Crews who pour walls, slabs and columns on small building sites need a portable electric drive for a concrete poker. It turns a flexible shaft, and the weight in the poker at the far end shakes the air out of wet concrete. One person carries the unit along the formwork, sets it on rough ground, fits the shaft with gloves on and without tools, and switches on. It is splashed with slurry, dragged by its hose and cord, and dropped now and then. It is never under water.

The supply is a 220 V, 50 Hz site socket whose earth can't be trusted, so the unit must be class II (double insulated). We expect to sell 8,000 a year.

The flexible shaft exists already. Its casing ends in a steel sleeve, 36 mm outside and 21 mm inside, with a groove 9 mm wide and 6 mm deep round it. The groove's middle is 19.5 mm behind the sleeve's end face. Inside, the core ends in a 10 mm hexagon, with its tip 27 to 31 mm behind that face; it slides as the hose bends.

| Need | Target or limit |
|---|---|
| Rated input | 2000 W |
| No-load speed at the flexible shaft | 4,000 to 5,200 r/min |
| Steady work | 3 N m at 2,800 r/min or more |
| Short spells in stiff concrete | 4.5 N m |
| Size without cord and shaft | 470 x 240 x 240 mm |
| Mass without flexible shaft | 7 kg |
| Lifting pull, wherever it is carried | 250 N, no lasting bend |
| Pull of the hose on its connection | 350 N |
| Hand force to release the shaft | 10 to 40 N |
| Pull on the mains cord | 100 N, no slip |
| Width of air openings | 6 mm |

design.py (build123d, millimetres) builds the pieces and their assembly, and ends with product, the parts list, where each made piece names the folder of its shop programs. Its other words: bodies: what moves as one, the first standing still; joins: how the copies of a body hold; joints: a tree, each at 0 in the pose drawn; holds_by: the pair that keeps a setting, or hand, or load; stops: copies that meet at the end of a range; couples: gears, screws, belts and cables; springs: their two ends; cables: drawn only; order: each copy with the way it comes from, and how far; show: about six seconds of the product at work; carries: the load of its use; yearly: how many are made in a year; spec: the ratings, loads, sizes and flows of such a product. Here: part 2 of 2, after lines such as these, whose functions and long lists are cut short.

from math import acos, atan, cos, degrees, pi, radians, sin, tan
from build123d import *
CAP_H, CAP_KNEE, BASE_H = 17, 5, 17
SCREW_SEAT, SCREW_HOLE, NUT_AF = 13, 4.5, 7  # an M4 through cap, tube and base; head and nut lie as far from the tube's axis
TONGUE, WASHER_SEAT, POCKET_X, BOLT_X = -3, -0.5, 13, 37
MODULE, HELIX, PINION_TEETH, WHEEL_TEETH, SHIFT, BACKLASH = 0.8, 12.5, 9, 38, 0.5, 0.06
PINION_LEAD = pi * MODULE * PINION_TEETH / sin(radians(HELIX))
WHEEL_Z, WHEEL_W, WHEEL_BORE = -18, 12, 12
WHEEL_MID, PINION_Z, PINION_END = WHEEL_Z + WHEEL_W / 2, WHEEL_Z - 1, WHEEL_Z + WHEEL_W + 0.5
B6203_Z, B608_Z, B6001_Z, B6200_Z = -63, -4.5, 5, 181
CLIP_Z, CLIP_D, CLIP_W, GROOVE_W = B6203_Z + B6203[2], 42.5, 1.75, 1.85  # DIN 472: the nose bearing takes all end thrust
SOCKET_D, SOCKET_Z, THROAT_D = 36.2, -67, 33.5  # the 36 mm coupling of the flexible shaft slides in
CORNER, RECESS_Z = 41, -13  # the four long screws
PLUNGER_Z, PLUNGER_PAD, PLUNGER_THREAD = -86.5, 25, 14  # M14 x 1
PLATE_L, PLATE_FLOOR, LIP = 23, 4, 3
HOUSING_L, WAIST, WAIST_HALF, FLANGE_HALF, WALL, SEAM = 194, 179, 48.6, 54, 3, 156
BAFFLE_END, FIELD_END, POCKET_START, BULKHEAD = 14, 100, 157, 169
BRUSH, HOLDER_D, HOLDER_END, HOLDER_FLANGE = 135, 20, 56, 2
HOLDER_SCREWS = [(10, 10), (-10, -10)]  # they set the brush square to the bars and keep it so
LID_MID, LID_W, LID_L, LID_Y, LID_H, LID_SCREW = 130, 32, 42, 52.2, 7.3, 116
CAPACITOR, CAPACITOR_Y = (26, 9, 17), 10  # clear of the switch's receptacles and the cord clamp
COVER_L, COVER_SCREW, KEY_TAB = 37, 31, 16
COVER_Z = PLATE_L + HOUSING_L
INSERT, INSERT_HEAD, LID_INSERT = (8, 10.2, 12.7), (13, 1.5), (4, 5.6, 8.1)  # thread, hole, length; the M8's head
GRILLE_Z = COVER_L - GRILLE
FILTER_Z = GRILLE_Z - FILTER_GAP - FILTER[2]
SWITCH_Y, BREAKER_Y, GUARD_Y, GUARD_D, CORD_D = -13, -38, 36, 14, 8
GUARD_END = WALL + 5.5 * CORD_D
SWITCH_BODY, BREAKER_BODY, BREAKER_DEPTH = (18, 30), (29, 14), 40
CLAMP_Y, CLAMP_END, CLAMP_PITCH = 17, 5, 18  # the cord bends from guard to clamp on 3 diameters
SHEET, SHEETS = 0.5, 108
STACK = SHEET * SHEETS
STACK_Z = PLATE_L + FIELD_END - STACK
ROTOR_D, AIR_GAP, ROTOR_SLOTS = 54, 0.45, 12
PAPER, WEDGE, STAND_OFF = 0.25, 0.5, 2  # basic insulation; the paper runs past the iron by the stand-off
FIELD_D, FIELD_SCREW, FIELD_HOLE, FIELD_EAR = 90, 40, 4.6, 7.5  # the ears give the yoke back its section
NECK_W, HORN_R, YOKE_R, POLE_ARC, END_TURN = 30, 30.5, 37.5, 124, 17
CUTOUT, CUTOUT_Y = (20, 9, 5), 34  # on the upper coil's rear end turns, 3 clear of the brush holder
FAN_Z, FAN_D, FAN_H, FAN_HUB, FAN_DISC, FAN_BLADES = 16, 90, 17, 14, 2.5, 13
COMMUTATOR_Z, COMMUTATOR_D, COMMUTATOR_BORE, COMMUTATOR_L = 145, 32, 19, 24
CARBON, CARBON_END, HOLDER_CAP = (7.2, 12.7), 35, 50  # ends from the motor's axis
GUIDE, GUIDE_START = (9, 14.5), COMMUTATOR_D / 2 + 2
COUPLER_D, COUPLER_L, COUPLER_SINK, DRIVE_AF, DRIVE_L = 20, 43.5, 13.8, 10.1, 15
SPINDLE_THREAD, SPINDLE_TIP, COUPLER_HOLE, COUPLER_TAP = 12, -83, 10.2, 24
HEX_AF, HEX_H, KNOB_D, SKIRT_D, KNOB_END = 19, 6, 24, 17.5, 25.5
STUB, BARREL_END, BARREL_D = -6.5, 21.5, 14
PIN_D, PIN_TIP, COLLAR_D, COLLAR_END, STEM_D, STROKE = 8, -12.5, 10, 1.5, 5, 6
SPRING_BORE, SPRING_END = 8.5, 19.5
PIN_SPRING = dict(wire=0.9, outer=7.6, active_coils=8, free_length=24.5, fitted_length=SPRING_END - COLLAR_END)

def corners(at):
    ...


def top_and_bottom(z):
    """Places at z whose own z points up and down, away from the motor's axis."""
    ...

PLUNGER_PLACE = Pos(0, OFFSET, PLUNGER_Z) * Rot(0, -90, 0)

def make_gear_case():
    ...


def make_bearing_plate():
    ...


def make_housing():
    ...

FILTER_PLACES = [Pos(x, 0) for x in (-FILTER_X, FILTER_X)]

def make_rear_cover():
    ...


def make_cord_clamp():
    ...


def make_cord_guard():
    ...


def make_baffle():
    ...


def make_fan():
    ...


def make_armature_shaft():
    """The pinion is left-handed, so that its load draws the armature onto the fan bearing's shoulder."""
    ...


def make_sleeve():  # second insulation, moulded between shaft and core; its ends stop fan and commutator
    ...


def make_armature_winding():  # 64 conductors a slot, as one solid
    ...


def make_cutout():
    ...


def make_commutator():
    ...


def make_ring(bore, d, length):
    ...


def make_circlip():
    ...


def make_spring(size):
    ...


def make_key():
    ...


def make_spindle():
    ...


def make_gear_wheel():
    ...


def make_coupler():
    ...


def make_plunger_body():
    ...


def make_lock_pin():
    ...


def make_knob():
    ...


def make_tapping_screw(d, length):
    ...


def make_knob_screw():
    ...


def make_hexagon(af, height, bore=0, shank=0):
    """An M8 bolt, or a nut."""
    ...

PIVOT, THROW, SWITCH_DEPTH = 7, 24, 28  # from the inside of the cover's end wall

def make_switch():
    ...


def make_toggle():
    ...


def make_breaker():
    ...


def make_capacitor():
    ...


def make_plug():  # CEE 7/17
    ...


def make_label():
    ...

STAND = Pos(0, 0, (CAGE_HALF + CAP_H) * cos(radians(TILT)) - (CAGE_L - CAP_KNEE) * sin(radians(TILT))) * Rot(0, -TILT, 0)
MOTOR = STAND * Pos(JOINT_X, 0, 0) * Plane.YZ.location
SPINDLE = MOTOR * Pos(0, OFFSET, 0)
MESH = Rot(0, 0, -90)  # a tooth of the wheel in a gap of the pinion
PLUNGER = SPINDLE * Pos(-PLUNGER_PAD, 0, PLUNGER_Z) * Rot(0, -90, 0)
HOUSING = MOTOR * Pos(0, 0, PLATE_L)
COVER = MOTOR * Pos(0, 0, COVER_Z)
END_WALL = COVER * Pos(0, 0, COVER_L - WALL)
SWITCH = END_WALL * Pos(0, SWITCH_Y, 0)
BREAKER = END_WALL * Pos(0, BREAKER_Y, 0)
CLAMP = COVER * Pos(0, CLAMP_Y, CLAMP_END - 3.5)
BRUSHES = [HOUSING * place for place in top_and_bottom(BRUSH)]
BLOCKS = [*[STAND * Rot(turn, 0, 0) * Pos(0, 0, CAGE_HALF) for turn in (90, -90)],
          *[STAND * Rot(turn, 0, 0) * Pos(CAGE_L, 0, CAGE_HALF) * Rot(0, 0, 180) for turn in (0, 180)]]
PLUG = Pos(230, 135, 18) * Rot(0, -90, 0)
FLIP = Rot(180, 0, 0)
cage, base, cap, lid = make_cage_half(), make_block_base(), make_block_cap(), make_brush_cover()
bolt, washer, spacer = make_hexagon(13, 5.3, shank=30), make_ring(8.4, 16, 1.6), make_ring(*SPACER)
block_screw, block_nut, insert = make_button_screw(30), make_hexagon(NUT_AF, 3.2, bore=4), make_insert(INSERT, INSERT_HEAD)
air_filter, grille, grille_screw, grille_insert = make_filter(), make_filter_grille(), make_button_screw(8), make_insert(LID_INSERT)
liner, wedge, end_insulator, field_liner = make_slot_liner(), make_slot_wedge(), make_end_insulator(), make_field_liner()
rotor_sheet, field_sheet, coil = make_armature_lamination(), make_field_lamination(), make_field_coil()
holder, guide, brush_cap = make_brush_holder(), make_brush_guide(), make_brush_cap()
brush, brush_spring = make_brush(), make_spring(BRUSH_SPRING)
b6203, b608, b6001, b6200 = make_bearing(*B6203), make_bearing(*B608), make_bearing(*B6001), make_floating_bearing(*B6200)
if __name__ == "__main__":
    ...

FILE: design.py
    case_screw, field_screw, cover_screw = make_tapping_screw(3.5, 50), make_tapping_screw(4.2, 70), make_tapping_screw(4.2, 19)
    lid_screw, holder_screw, clamp_screw = make_tapping_screw(2.9, 9.5), make_tapping_screw(2.9, 9.5), make_tapping_screw(3.5, 16)
    sheets = [MOTOR * Pos(0, 0, STACK_Z + k * SHEET) for k in range(SHEETS)]
    assembly = Compound(children=[
        HOUSING * make_housing(),  # Housing-1

        MOTOR * make_gear_case(),  # Gear case-1
        MOTOR * make_bearing_plate(),  # Bearing plate-1
        COVER * make_rear_cover(),  # Rear cover-1
        HOUSING * make_baffle(),  # Baffle-1
        HOUSING * make_label(),  # Label-1
        *[MOTOR * at * Pos(0, 0, RECESS_Z) * FLIP * case_screw for at in corners(CORNER)],  # Case screw
        *[COVER * at * Pos(0, 0, WALL) * cover_screw for at in corners(COVER_SCREW)],  # Cover screw
        *[STAND * Rot(turn, 0, 0) * cage for turn in (0, 180)],  # Cage half
        *[at * base for at in BLOCKS],  # Block base
        *[at * cap for at in BLOCKS],  # Block cap
        *[at * Pos(0, 0, SCREW_SEAT) * block_screw for at in BLOCKS],  # Block screw
        *[at * Pos(0, 0, -SCREW_SEAT) * FLIP * block_nut for at in BLOCKS],  # Block nut
        *[at * Pos(BOLT_X, 0, -BASE_H) * spacer for at in BLOCKS],  # Spacer
        *[at * Pos(BOLT_X, 0, WASHER_SEAT) * washer for at in BLOCKS],  # Washer
        *[at * Pos(BOLT_X, 0, WASHER_SEAT + 1.6) * bolt for at in BLOCKS],  # Block bolt
        *[at * Pos(BOLT_X, 0, -BASE_H) * insert for at in BLOCKS[2:]],  # Insert
        *[at * field_sheet for at in sheets],  # Field lamination
        *[sheets[0] * Rot(0, 0, turn) * coil for turn in (0, 180)],  # Field coil
        sheets[0] * Pos(0, CUTOUT_Y, STACK + END_TURN) * make_cutout(),  # Thermal cutout-1
        *[sheets[0] * Rot(0, 0, turn) * side * field_liner for turn in (0, 180) for side in (Pos(), Pos(0, 0, STACK) * Rot(0, 180, 0))],  # Field liner
        *[sheets[0] * Pos(x, 0, 0) * FLIP * field_screw for x in (-FIELD_SCREW, FIELD_SCREW)],  # Field screw
        MOTOR * MESH * make_armature_shaft(),  # Armature shaft-1
        MOTOR * make_sleeve(),  # Sleeve-1
        *[at * rotor_sheet for at in sheets],  # Armature lamination
        *[sheets[0] * Pos(0, 0, z) * end_insulator for z in (-STAND_OFF, STACK)],  # End insulator
        *[sheets[0] * at * liner for at in PolarLocations(0, ROTOR_SLOTS)],  # Slot liner
        *[sheets[0] * at * wedge for at in PolarLocations(0, ROTOR_SLOTS)],  # Slot wedge
        sheets[0] * make_armature_winding(),  # Armature winding-1
        MOTOR * Pos(0, 0, COMMUTATOR_Z) * make_commutator(),  # Commutator-1
        MOTOR * Pos(0, 0, FAN_Z) * make_fan(),  # Fan-1
        MOTOR * Pos(0, 0, B6001_Z) * b6001[0],  # Fan bearing inner-1
        MOTOR * Pos(0, 0, B6001_Z) * b6001[1],  # Fan bearing outer-1
        MOTOR * Pos(0, 0, B6200_Z) * b6200[0],  # Rear bearing inner-1
        MOTOR * Pos(0, 0, B6200_Z) * b6200[1],  # Rear bearing outer-1
        HOUSING * Pos(0, 0, BULKHEAD - 2) * make_ring(23, 29.5, 2),  # Wave spring-1
        *[at * holder for at in BRUSHES],  # Brush holder
        *[at * Pos(x, y, LID_Y + HOLDER_FLANGE) * holder_screw for at in BRUSHES for x, y in HOLDER_SCREWS],  # Holder screw
        *[at * guide for at in BRUSHES],  # Brush guide
        *[at * brush for at in BRUSHES],  # Brush
        *[at * Pos(0, 0, CARBON_END) * brush_spring for at in BRUSHES],  # Brush spring
        *[at * Pos(0, 0, HOLDER_CAP) * brush_cap for at in BRUSHES],  # Brush cap
        *[HOUSING * at * Pos(0, 0, LID_Y) * lid for at in top_and_bottom(LID_MID)],  # Brush cover
        *[HOUSING * at * Pos(0, 0, LID_Y + LID_H - 1.5) * lid_screw for at in top_and_bottom(LID_SCREW)],  # Brush cover screw
        SPINDLE * MESH * make_spindle(),  # Spindle-1
        SPINDLE * MESH * Pos(0, 0, WHEEL_Z) * make_gear_wheel(),  # Gear wheel-1
        SPINDLE * MESH * Pos(0, 0, WHEEL_MID) * make_key(),  # Key-1
        SPINDLE * Pos(0, 0, B6203_Z - COUPLER_L) * make_coupler(),  # Coupler-1
        SPINDLE * Pos(0, 0, B6203_Z) * b6203[0],  # Nose bearing inner-1
        SPINDLE * Pos(0, 0, B6203_Z) * b6203[1],  # Nose bearing outer-1
        SPINDLE * Pos(0, 0, CLIP_Z + GROOVE_W - CLIP_W) * make_circlip(),  # Circlip-1
        SPINDLE * Pos(0, 0, B608_Z) * b608[0],  # Pilot bearing inner-1
        SPINDLE * Pos(0, 0, B608_Z) * b608[1],  # Pilot bearing outer-1
        PLUNGER * make_plunger_body(),  # Plunger body-1
        PLUNGER * make_lock_pin(),  # Lock pin-1
        PLUNGER * Pos(0, 0, COLLAR_END) * make_spring(PIN_SPRING),  # Pin spring-1
        PLUNGER * make_knob(),  # Knob-1
        PLUNGER * Pos(0, 0, KNOB_END - 0.04) * make_knob_screw(),  # Knob screw-1
        SWITCH * make_switch(),  # Switch-1
        SWITCH * Pos(0, 0, PIVOT) * Rot(THROW / 2, 0, 0) * make_toggle(),  # Toggle-1
        SWITCH * Pos(0, 0, WALL) * make_hexagon(15, 3, bore=12),  # Switch nut-1
        BREAKER * make_breaker(),  # Breaker-1
        BREAKER * Pos(0, 0, WALL) * make_hexagon(14, 3, bore=11),  # Breaker nut-1
        HOUSING * Pos(0, CAPACITOR_Y, BULKHEAD + WALL) * make_capacitor(),  # Capacitor-1
        *[COVER * at * Pos(0, 0, FILTER_Z) * air_filter for at in FILTER_PLACES],  # Filter
        *[COVER * at * Pos(0, 0, GRILLE_Z) * grille for at in FILTER_PLACES],  # Filter grille
        *[COVER * at * Pos(0, 0, GRILLE_Z) * grille_insert for at in FILTER_PLACES],  # Grille insert
        *[COVER * at * Pos(0, 0, COVER_L) * grille_screw for at in FILTER_PLACES],  # Grille screw
        END_WALL * Pos(0, GUARD_Y, 0) * make_cord_guard(),  # Cord guard-1
        CLAMP * make_cord_clamp(),  # Cord clamp-1
        *[CLAMP * Pos(side * CLAMP_PITCH / 2, 0, 0) * FLIP * clamp_screw for side in (-1, 1)],  # Clamp screw
        PLUG * make_plug(),  # Plug-1
    ])


def made(name, material, finish, **more):
    return {name: {"folder": name.lower().replace(" ", "_"), "material": material, "finish": finish, **more}}


def bought(name, article, finish=None, **more):
    return {name: {"bought": article, **({"finish": finish} if finish else {}), **more}}


def thread(male, d, pitch, z0, z1, place=Location()):
    return [{"male": male, "d": d, "pitch": pitch, "from": point(place, z=z0), "to": point(place, z=z1)}]


def copies(name, count):
    return [f"{name}-{k + 1}" for k in range(count)]


def point(place, x=0, y=0, z=0):
    return tuple((place * Pos(x, y, z)).position)


def way(place, x=0, y=0, z=1):
    return tuple((place * Pos(x, y, z)).position - place.position)


def put(names, direction=None, travel=40, **more):
    names = [names] if isinstance(names, str) else names
    return {"put": names, **({"from": direction, "travel": travel} if direction else {}), **more}


def rings(name):
    return [f"{name} bearing inner-1", f"{name} bearing outer-1"]


def cable(d, finish, place, *stops):
    """stops: (x, y, z, direction) in the place's own axes."""
    return {"d": d, "finish": finish, "through": [["frame", point(place, *s[:3]), way(place, *s[3])] for s in stops]}


REAR, FRONT, PULL = way(MOTOR), way(MOTOR, z=-1), way(PLUNGER)
ROTOR_SHEETS, FIELD_SHEETS = copies("Armature lamination", SHEETS), copies("Field lamination", SHEETS)
RED, BLACK, NYLON = "#d8302c plastic", "#232427 plastic", "PA6-GF30 V0"
LINERS, WEDGES, FIELD_LINERS = copies("Slot liner", ROTOR_SLOTS), copies("Slot wedge", ROTOR_SLOTS), copies("Field liner", 4)
ARMATURE = ["Armature shaft-1", "Sleeve-1", *ROTOR_SHEETS, *copies("End insulator", 2), *LINERS, *WEDGES, "Armature winding-1",
            "Commutator-1", "Fan-1", "Fan bearing inner-1", "Rear bearing inner-1"]
TERMINAL_Z, COIL_Z, BRUSH_Z = COVER_Z + COVER_L - WALL - SWITCH_DEPTH, STACK_Z + STACK + END_TURN, PLATE_L + BRUSH
CORD_Z, WINDOW_Z, GUARD_Z = COVER_Z + CLAMP_END + CORD_D / 2, PLATE_L + BULKHEAD, COVER_Z + COVER_L - WALL + GUARD_END
BREAKER_Z, CORD_END = COVER_Z + COVER_L - WALL - BREAKER_DEPTH, (CLAMP_Y - 7, CORD_Z - 2)
CORE_D = 2.8  # 1.5 mm2; insulated receptacles, straight on the switch and flag type on the breaker, are left undrawn
BACK, FORTH, UPWARD = (0, 0, 1), (0, 0, -1), (0, 1, 0)

LEAD_OUT = [(-13, 51, GUARD_Z + 30, (-2, 2, 1)), (-42, 69, GUARD_Z + 21, (-7, 2, -8)), (-27, 70, 221, (3, 1, -10)),
            (33, 53, 192, (9, -4, -2)), (54, 25, 167, (1, -3, -3))]
TURN = [(-11, -96, -80, (3, -7, 8)), (29, -57, -4, (2, 9, 3)), (0, 0, 0, (-8, 3, -5)), (-39, -17, -61, (1, -4, -2))]
HANK = [(x + dx, y + dy, z + dz, to) for x, y, z in ((95, 57, 248), (86, 56, 254), (95, 42, 299)) for dx, dy, dz, to in TURN]
PIGTAIL = [*[(x, 4.8, CARBON_END + 3.5 * k, BACK) for k, x in enumerate((0, 2.9, -2.9, 2.9))],
           (-1, GUIDE[1] / 2 - 0.5, HOLDER_CAP - 2, (0, 1, 2))]  # the braid lies folded beside the spring, with slack for 10 of wear
HOLDER_ARTICLE = "flanged brush holder 20 mm, brass in phenolic"
SWITCH_ARTICLE = "sealed toggle switch, double pole, 250 V 16 A"

product = {
    "name": "Concrete vibrator drive unit",
    "yearly": 8000,
    "pieces": {
        **made("Housing", NYLON, RED), **made("Brush cover", NYLON, RED), **made("Rear cover", NYLON, "#3a3d40 plastic"),
        **made("Baffle", NYLON, BLACK), **made("Fan", "PA6-GF30", BLACK), **made("Cord clamp", NYLON, BLACK),
        **made("Filter grille", NYLON, "#3a3d40 plastic"), **made("End insulator", NYLON, "white plastic"),
        **made("Block base", "PA6-GF30", BLACK), **made("Block cap", "PA6-GF30", BLACK),
        **made("Gear case", "aluminium A380", "#2e3033 paint", threads=thread(False, PLUNGER_THREAD, 1, SOCKET_D / 2, PLUNGER_PAD, PLUNGER_PLACE)),
        **made("Bearing plate", "aluminium A380", "#2e3033 paint"),
        **made("Cage half", "mild steel S235", "chrome"),
        **made("Armature shaft", "case-hardening steel 16MnCr5", "steel"), **made("Gear wheel", "case-hardening steel 16MnCr5", "steel"),
        **made("Spindle", "alloy steel 42CrMo4", "steel", threads=thread(True, SPINDLE_THREAD, 1.75, SPINDLE_TIP, B6203_Z - 3)),
        **made("Coupler", "alloy steel 42CrMo4", "brass", threads=thread(False, SPINDLE_THREAD, 1.75, COUPLER_L - COUPLER_TAP, COUPLER_L)),
        **made("Plunger body", "free-cutting steel 11SMnPb30", "zinc steel", threads=thread(True, PLUNGER_THREAD, 1, STUB, -1.5)),
        **made("Knob", "free-cutting steel 11SMnPb30", "zinc steel"),
        **made("Lock pin", "case-hardening steel 16MnCr5", "zinc steel"),
        **made("Pin spring", "stainless steel 304", "stainless steel"), **made("Brush spring", "stainless steel 304", "stainless steel"),
        **made("Field lamination", "steel DC01", "steel"), **made("Armature lamination", "steel DC01", "steel"),
        **made("Sleeve", "bakelite", "brown plastic"),  # glass-filled thermoset
        **made("Cord guard", "rubber EPDM", "black rubber"), **made("Filter", "foam", "dark grey foam"),

        # Wire, paper and wedge strip come on reels: the maker's machines line, wind and wedge the slots in place
        **bought("Armature winding", "enamelled copper wire 0.63 mm, wound and varnished", "copper", material="copper", grams=245),
        **bought("Field coil", "enamelled copper wire 1.06 mm, wound and varnished", "copper", material="copper", grams=145),
        **bought("Thermal cutout", "self-holding thermal cut-out 250 V 16 A, insulated, 20 x 9 x 5", BLACK, grams=3),  # the heat run sets its temperature
        **{name: {"bought": "DMD slot paper 0.25, class F", "finish": "#e9e2cf plastic", "material": "PET"} for name in ("Slot liner", "Field liner")},
        **bought("Slot wedge", "vulcanised fibre wedge strip 0.5", "#8c3a2a plastic", material="card"),
        **bought("Commutator", "commutator 32 x 19 x 24, 24 bars, with 0.4 to turn off", "copper", material="copper", grams=60),
        **bought("Brush holder", HOLDER_ARTICLE, BLACK, material="bakelite", grams=8, threads=thread(False, 16, 1, HOLDER_CAP, HOLDER_END)),
        **bought("Brush guide", HOLDER_ARTICLE, "brass", material="brass C260", grams=10),
        **bought("Brush cap", "brush holder cap M16 x 1", BLACK, material="bakelite", grams=2, threads=thread(True, 16, 1, 0, 7)),
        **bought("Brush", "carbon brush 7.2 x 12.7 x 19 with pigtail", "dark grey", material="carbon", grams=4),
        # Rubber-sealed bearings shut the gear room at both ends; the armature's have non-contact seals
        **{f"{name} bearing {ring}": {"bought": f"ball bearing {size} C3", "finish": "steel", "material": "bearing steel 100Cr6"} for ring in ("inner", "outer")
           for name, size in (("Nose", "6203 2RS"), ("Pilot", "608 2RS"), ("Fan", "6001 2RZ"), ("Rear", "6200 2RZ"))},
        **bought("Circlip", "circlip DIN 472 40 x 1.75", "blackened steel", material="spring steel", flexible=True),
        **bought("Wave spring", "wave spring washer 29.5 x 23, 3 mm free", "steel", material="spring steel", grams=1),
        **bought("Key", "parallel key DIN 6885 A 4 x 4 x 10", "steel", material="steel C45", grams=1),
        **bought("Switch", SWITCH_ARTICLE, BLACK, grams=25, threads=thread(True, 12, 0.75, 0, PIVOT + 3)),
        **bought("Toggle", SWITCH_ARTICLE, "chrome", grams=2),
        **bought("Switch nut", "panel nut M12 x 0.75", "chrome", grams=2, threads=thread(False, 12, 0.75, 0, 3)),
        **bought("Breaker", "thermal overload circuit breaker 250 V 13 A, push to reset", BLACK, grams=18, threads=thread(True, 11, 1, 0, 10)),
        **bought("Breaker nut", "panel nut M11 x 1", "chrome", grams=2, threads=thread(False, 11, 1, 0, 3)),
        **bought("Capacitor", "X2 suppression capacitor 0.47 uF 275 V", "yellow plastic", grams=5),
        **bought("Plug", "mains plug CEE 7/17 250 V 16 A, moulded on its cord", BLACK, grams=40),
        **bought("Label", "self-adhesive rating label 56 x 43", "#d9d9d6 plastic", material="PET", grams=1),
        **bought("Block bolt", "ISO4017 M8x30", "zinc steel"), **bought("Washer", "ISO7089 M8", "zinc steel"),
        **bought("Block screw", "ISO7380 M4x30", "blackened steel"), **bought("Block nut", "ISO4032 M4", "zinc steel"),
        **bought("Spacer", "mould-in compression limiter M8, 12 x 9.5 x 16.5", "zinc steel", material="mild steel S235"),
        **bought("Insert", "headed heat-set insert M8 x 12.7, knurl 11.1, for a 10.2 hole", "brass", material="brass C360", threads=thread(False, 8, 1.25, 0, -INSERT[2])),
        **bought("Grille insert", "heat-set insert M4 x 8.1, knurl 6.3, for a 5.6 hole", "brass", material="brass C360", threads=thread(False, 4, 0.7, 0, -LID_INSERT[2])),
        **bought("Grille screw", "ISO7380 M4x8", "zinc steel"), **bought("Holder screw", "TAPPING 2.9x9.5"),
        **bought("Case screw", "TAPPING 3.5x50", "blackened steel"), **bought("Field screw", "TAPPING 4.2x70"), **bought("Cover screw", "TAPPING 4.2x19"),
        **bought("Brush cover screw", "TAPPING 2.9x9.5", "zinc steel"), **bought("Clamp screw", "TAPPING 3.5x16"),
        **bought("Knob screw", "ISO10642 M3x8", "zinc steel"),
    },
    "bodies": {
        "frame": ["Housing-1"],
        "armature": ARMATURE,
        "spindle": ["Spindle-1", "Gear wheel-1", "Key-1", "Coupler-1", "Nose bearing inner-1", "Pilot bearing inner-1"],
        "pin": ["Lock pin-1", "Knob-1", "Knob screw-1"],
        "toggle": ["Toggle-1"],
    },
    "joins": [
        ["Cage half-1", "Cage half-2", "weld"],  # TIG butt welds inside the front blocks, polished flush
        ["Plunger body-1", "Gear case-1", "glue"], ["Knob screw-1", "Lock pin-1", "glue"],  # thread locker
        *[[bolt, nut, "glue"] for bolt, nut in zip(copies("Block bolt", 4), ("Gear case-1", "Gear case-1", *copies("Insert", 2)))],  # thread locker
        *[[screw, nut, "glue"] for screw, nut in zip(copies("Block screw", 4), copies("Block nut", 4))],  # thread locker
        *[[base, spacer, "overmould"] for spacer, base in zip(copies("Spacer", 4), copies("Block base", 4))],
        *[[name, "Rear cover-1", "press"] for name in (*copies("Insert", 2), *copies("Grille insert", 2))],  # knurled and melted in
        ["Cord guard-1", "Rear cover-1", "press"],  # its lip springs through the hole and its groove grips the wall
        *[[name, "Housing-1", "glue"] for name in ("Label-1", "Capacitor-1")],
        *[[a, b, "glue"] for pack in (FIELD_SHEETS, ROTOR_SHEETS) for a, b in zip(pack, pack[1:])],  # bonding varnish
        *[[name, other, "glue"] for k, name in enumerate(FIELD_LINERS) for other in (FIELD_SHEETS[0], f"Field coil-{k // 2 + 1}")],
        ["Thermal cutout-1", "Field coil-1", "glue"],  # bedded in epoxy
        *[[name, "Armature winding-1", "glue"] for name in (*LINERS, *WEDGES, *copies("End insulator", 2))],
        ["End insulator-1", ROTOR_SHEETS[0], "glue"], ["End insulator-2", ROTOR_SHEETS[-1], "glue"],
        ["Armature winding-1", "Commutator-1", "weld"],  # coil ends fused into the risers
        *[["Sleeve-1", name, "overmould"] for name in ("Armature shaft-1", *ROTOR_SHEETS)],
        ["Commutator-1", "Sleeve-1", "glue"],  # hot-cured epoxy, against the sleeve's shoulder
        *[[name, "Armature shaft-1", "press"] for name in ("Fan-1", "Fan bearing inner-1", "Rear bearing inner-1")],
        *[[name, "Spindle-1", "press"] for name in ("Gear wheel-1", "Nose bearing inner-1", "Pilot bearing inner-1")],
    ],
    "joints": [
        {"name": "motor", "type": "hinge", "on": "frame", "moves": "armature", "at": point(MOTOR, z=B6001_Z), "axis": REAR},
        {"name": "drive", "type": "hinge", "on": "frame", "moves": "spindle", "at": point(SPINDLE, z=B6203_Z), "axis": REAR},
        {"name": "lock", "type": "slide", "on": "frame", "moves": "pin", "at": point(PLUNGER), "axis": PULL, "range": [0, STROKE]},
        {"name": "switch", "type": "hinge", "on": "frame", "moves": "toggle", "at": point(SWITCH, z=PIVOT), "axis": way(SWITCH, -1, 0, 0),
         "range": [0, THROW], "holds_by": ["Switch-1", "Toggle-1"]},
    ],
    "stops": [{"joint": "lock", "at": 0, "between": ["Knob-1", "Plunger body-1"]},
              {"joint": "lock", "at": STROKE, "between": ["Lock pin-1", "Plunger body-1"]}],
    "couples": [{"follows": "drive", "drive": "motor", "ratio": -PINION_TEETH / WHEEL_TEETH, "between": ["Gear wheel-1", "Armature shaft-1"]}],
    "springs": [{"copy": "Pin spring-1", "from": ["pin", point(PLUNGER, z=COLLAR_END)], "to": ["frame", point(PLUNGER, z=SPRING_END)]}],
    "cables": [
        # Double insulated, so the rubber cord has two cores of 1.5 mm2 and no earth; cord and cores bend on 3 diameters or more
        cable(CORD_D, "black rubber", MOTOR, (0, *CORD_END, (0, 7, 2)), (0, CLAMP_Y, CORD_Z, (0, 7, 2)), (0, GUARD_Y, GUARD_Z - GUARD_END, BACK),
              (0, GUARD_Y, GUARD_Z + 1, BACK), *LEAD_OUT, *HANK, (95, -75, 235, (7, -4, -3)), (*(MOTOR.inverse() * PLUG).position, FORTH)),
        cable(CORE_D, "brown plastic", MOTOR, (2, *CORD_END, (1, -1, -1)), (17, SWITCH_Y, TERMINAL_Z - 4, (0, -2, -1)),
              (7, BREAKER_Y, BREAKER_Z, (-1, -1, 0))),  # live to the breaker
        cable(CORE_D, "brown plastic", MOTOR, (-7, BREAKER_Y, BREAKER_Z, UPWARD), (0, SWITCH_Y + 1, BREAKER_Z - 3, (1, 2, 1)),
              (5, SWITCH_Y + 10, TERMINAL_Z, BACK)),  # breaker to switch
        cable(CORE_D, "blue plastic", MOTOR, (-2, *CORD_END, (-3, -3, -1)), (-28, SWITCH_Y + 10, TERMINAL_Z - 14, (0, -1, -2)),
              (-14, SWITCH_Y + 3, TERMINAL_Z - 24, (4, 0, 1)), (-5, SWITCH_Y + 10, TERMINAL_Z, BACK)),  # neutral to the switch
        cable(CORE_D, "brown plastic", MOTOR, (5, SWITCH_Y - 10, TERMINAL_Z, FORTH), (11, -27, WINDOW_Z, FORTH), (18, -29, BRUSH_Z, FORTH),
              (17, -29, COIL_Z, FORTH)),  # switch to lower field coil
        *[cable(CORE_D, "black plastic", MOTOR, (17 * s, 29 * s, COIL_Z, BACK), (GUIDE[0] / 2 * s, (GUIDE_START + 6) * s, BRUSH_Z, (-s, 0, 0)))
          for s in (-1, 1)],  # each field coil to its brush
        *[cable(1.2, "copper", at, *PIGTAIL) for at in BRUSHES],
        cable(CORE_D, "blue plastic", MOTOR, (-17, 29, COIL_Z, BACK), (-27, 11, WINDOW_Z, BACK), (-27, -18, TERMINAL_Z - 15, (1, -1, 0)),
              (-5, SWITCH_Y - 10, TERMINAL_Z, BACK)),  # upper field coil, through its cut-out, back to the switch; the cut-out's short tails are left undrawn
        *[cable(1.6, "black plastic", MOTOR, (11.25 * s, CAPACITOR_Y, WINDOW_Z + WALL + CAPACITOR[2] + 3, (0, -1, 0)), (5 * s, SWITCH_Y - 10, TERMINAL_Z, (0, -1, 1)))
          for s in (-1, 1)],  # capacitor across the switched side
    ],
    "order": [
        # Both packs are stacked on a jig that lines up their slots, and baked
        {"group": "core", "steps": [put(ROTOR_SHEETS[0]), *[put(name, REAR, 5) for name in ROTOR_SHEETS[1:]]]},
        {"group": "armature", "steps": [
            put("Armature shaft-1"), put("@core", REAR, 130), put("Sleeve-1", REAR, 170),  # the mould holds shaft and pack while the resin runs in
            put("End insulator-1", FRONT, 100), put("End insulator-2", REAR, 80), put(LINERS, REAR, 130), put("Commutator-1", REAR, 50),
            put("Armature winding-1", in_place="wound"), put(WEDGES, REAR, 130), put("Fan-1", FRONT, 60),
            put(rings("Fan"), FRONT), put(rings("Rear"), REAR)]},
        {"group": "field", "steps": [
            put(FIELD_SHEETS[0]), *[put(name, REAR, 5) for name in FIELD_SHEETS[1:]], put(FIELD_LINERS, REAR, 70),
            put(copies("Field coil", 2), in_place="wound"), put("Thermal cutout-1", REAR)]},
        {"group": "spindle", "steps": [put("Spindle-1"), put("Key-1", way(MOTOR, 0, -1, 0)), put("Gear wheel-1", REAR), put(rings("Pilot"), REAR)]},
        {"group": "plunger", "steps": [
            put("Plunger body-1"), put("Pin spring-1", way(PLUNGER, z=-1)), put("Lock pin-1", way(PLUNGER, z=-1)), put("Knob-1", PULL), put("Knob screw-1", PULL)]},
        {"group": "nose", "steps": [
            put("Gear case-1"), put(rings("Nose"), REAR, 70), put("Circlip-1", REAR, 60),
            put("@spindle", REAR, 90),  # pressed in with the inner ring backed through the socket
            put("Coupler-1", FRONT, 50), put("@plunger", PULL)]},  # 20 g of EP2 lithium grease go into the gear room, sealant on its joint face
        {"group": "head", "steps": [  # the pinion winds itself into mesh
            put("@nose"), put("Bearing plate-1", REAR), put("@armature", REAR, 50, lead=-PINION_LEAD, at=point(MOTOR))]},
        {"group": "cover", "steps": [
            put("Rear cover-1"), *[put(f"Insert-{k}", way(at)) for k, at in enumerate(BLOCKS[2:], 1)], put(copies("Grille insert", 2), REAR),
            put(["Switch-1", "Toggle-1"], FRONT, 70), put("Switch nut-1", REAR), put("Breaker-1", FRONT, 70), put("Breaker nut-1", REAR),
            put("Cord guard-1", FRONT, 70), put("Cord clamp-1", FRONT), put(copies("Clamp screw", 2), FRONT),
            *[put(copies(name, 2), REAR) for name in ("Filter", "Filter grille", "Grille screw")]]},
        *[{"group": f"base {k}", "steps": [put(f"Spacer-{k}"), put(f"Block base-{k}", way(at, z=-1)), put(f"Block nut-{k}", way(at, z=-1))]}
          for k, at in enumerate(BLOCKS, 1)],
        {"group": "cage", "steps": [
            put("Cage half-1"), put("Cage half-2", way(STAND, z=-1)),
            *[step for k, at in enumerate(BLOCKS, 1)
              for step in (put(f"@base {k}", way(at, z=-1), 30), put(f"Block cap-{k}", way(at), 30), put(f"Block screw-{k}", way(at)))]]},
        put("Housing-1"), put("@field", FRONT, 130), put(copies("Field screw", 2), FRONT, 130),
        *[put([f"Brush holder-{k}", f"Brush guide-{k}"], way(at), 50) for k, at in enumerate(BRUSHES, 1)],
        *[put([f"Holder screw-{2 * k - 1}", f"Holder screw-{2 * k}"], way(at)) for k, at in enumerate(BRUSHES, 1)],
        put("Baffle-1", FRONT), put("Wave spring-1", FRONT, 180),
        put("@head", FRONT, 180), put(copies("Case screw", 4), FRONT, 100),
        *[put(f"{name}-{k}", way(at), 50) for k, at in enumerate(BRUSHES, 1)
          for name in ("Brush", "Brush spring", "Brush cap", "Brush cover", "Brush cover screw")],
        put("Capacitor-1", REAR), put("@cover", REAR), put(copies("Cover screw", 4), REAR, 60), put("Label-1", PULL),
        put("@cage", REAR, 370), *[put(f"{name}-{k}", way(at), 50) for k, at in enumerate(BLOCKS, 1) for name in ("Washer", "Block bolt")],
        put("Plug-1", (0, 0, 1)),  # it comes on its cord, which is threaded through the guard before the clamp goes on
    ],
    "show": [
        {"move": {"lock": STROKE}, "seconds": 0.9}, {"move": {"lock": 0}, "seconds": 0.4}, {"move": {"switch": THROW}, "seconds": 0.4},
        {"move": {"motor": 18 * 360}, "seconds": 4, "steady": True},
        {"move": {"switch": 0}, "seconds": 0.4},
    ],
    "carries": [{"on": ["Cage half-1"], "newtons": 250}],
    "spec": {
        "volts": 220, "watts": 2000, "grams": 6000,
        "loads": [{"joint": "drive", "newton_metres": 5}, {"on": "Lock pin-1", "newtons": 400, "way": FRONT, "at": point(PLUNGER, z=PIN_TIP + 2)}],
        "work": [{"drive": "lock", "by": "hand", "out": "lock", "travel": STROKE}],
    },
}
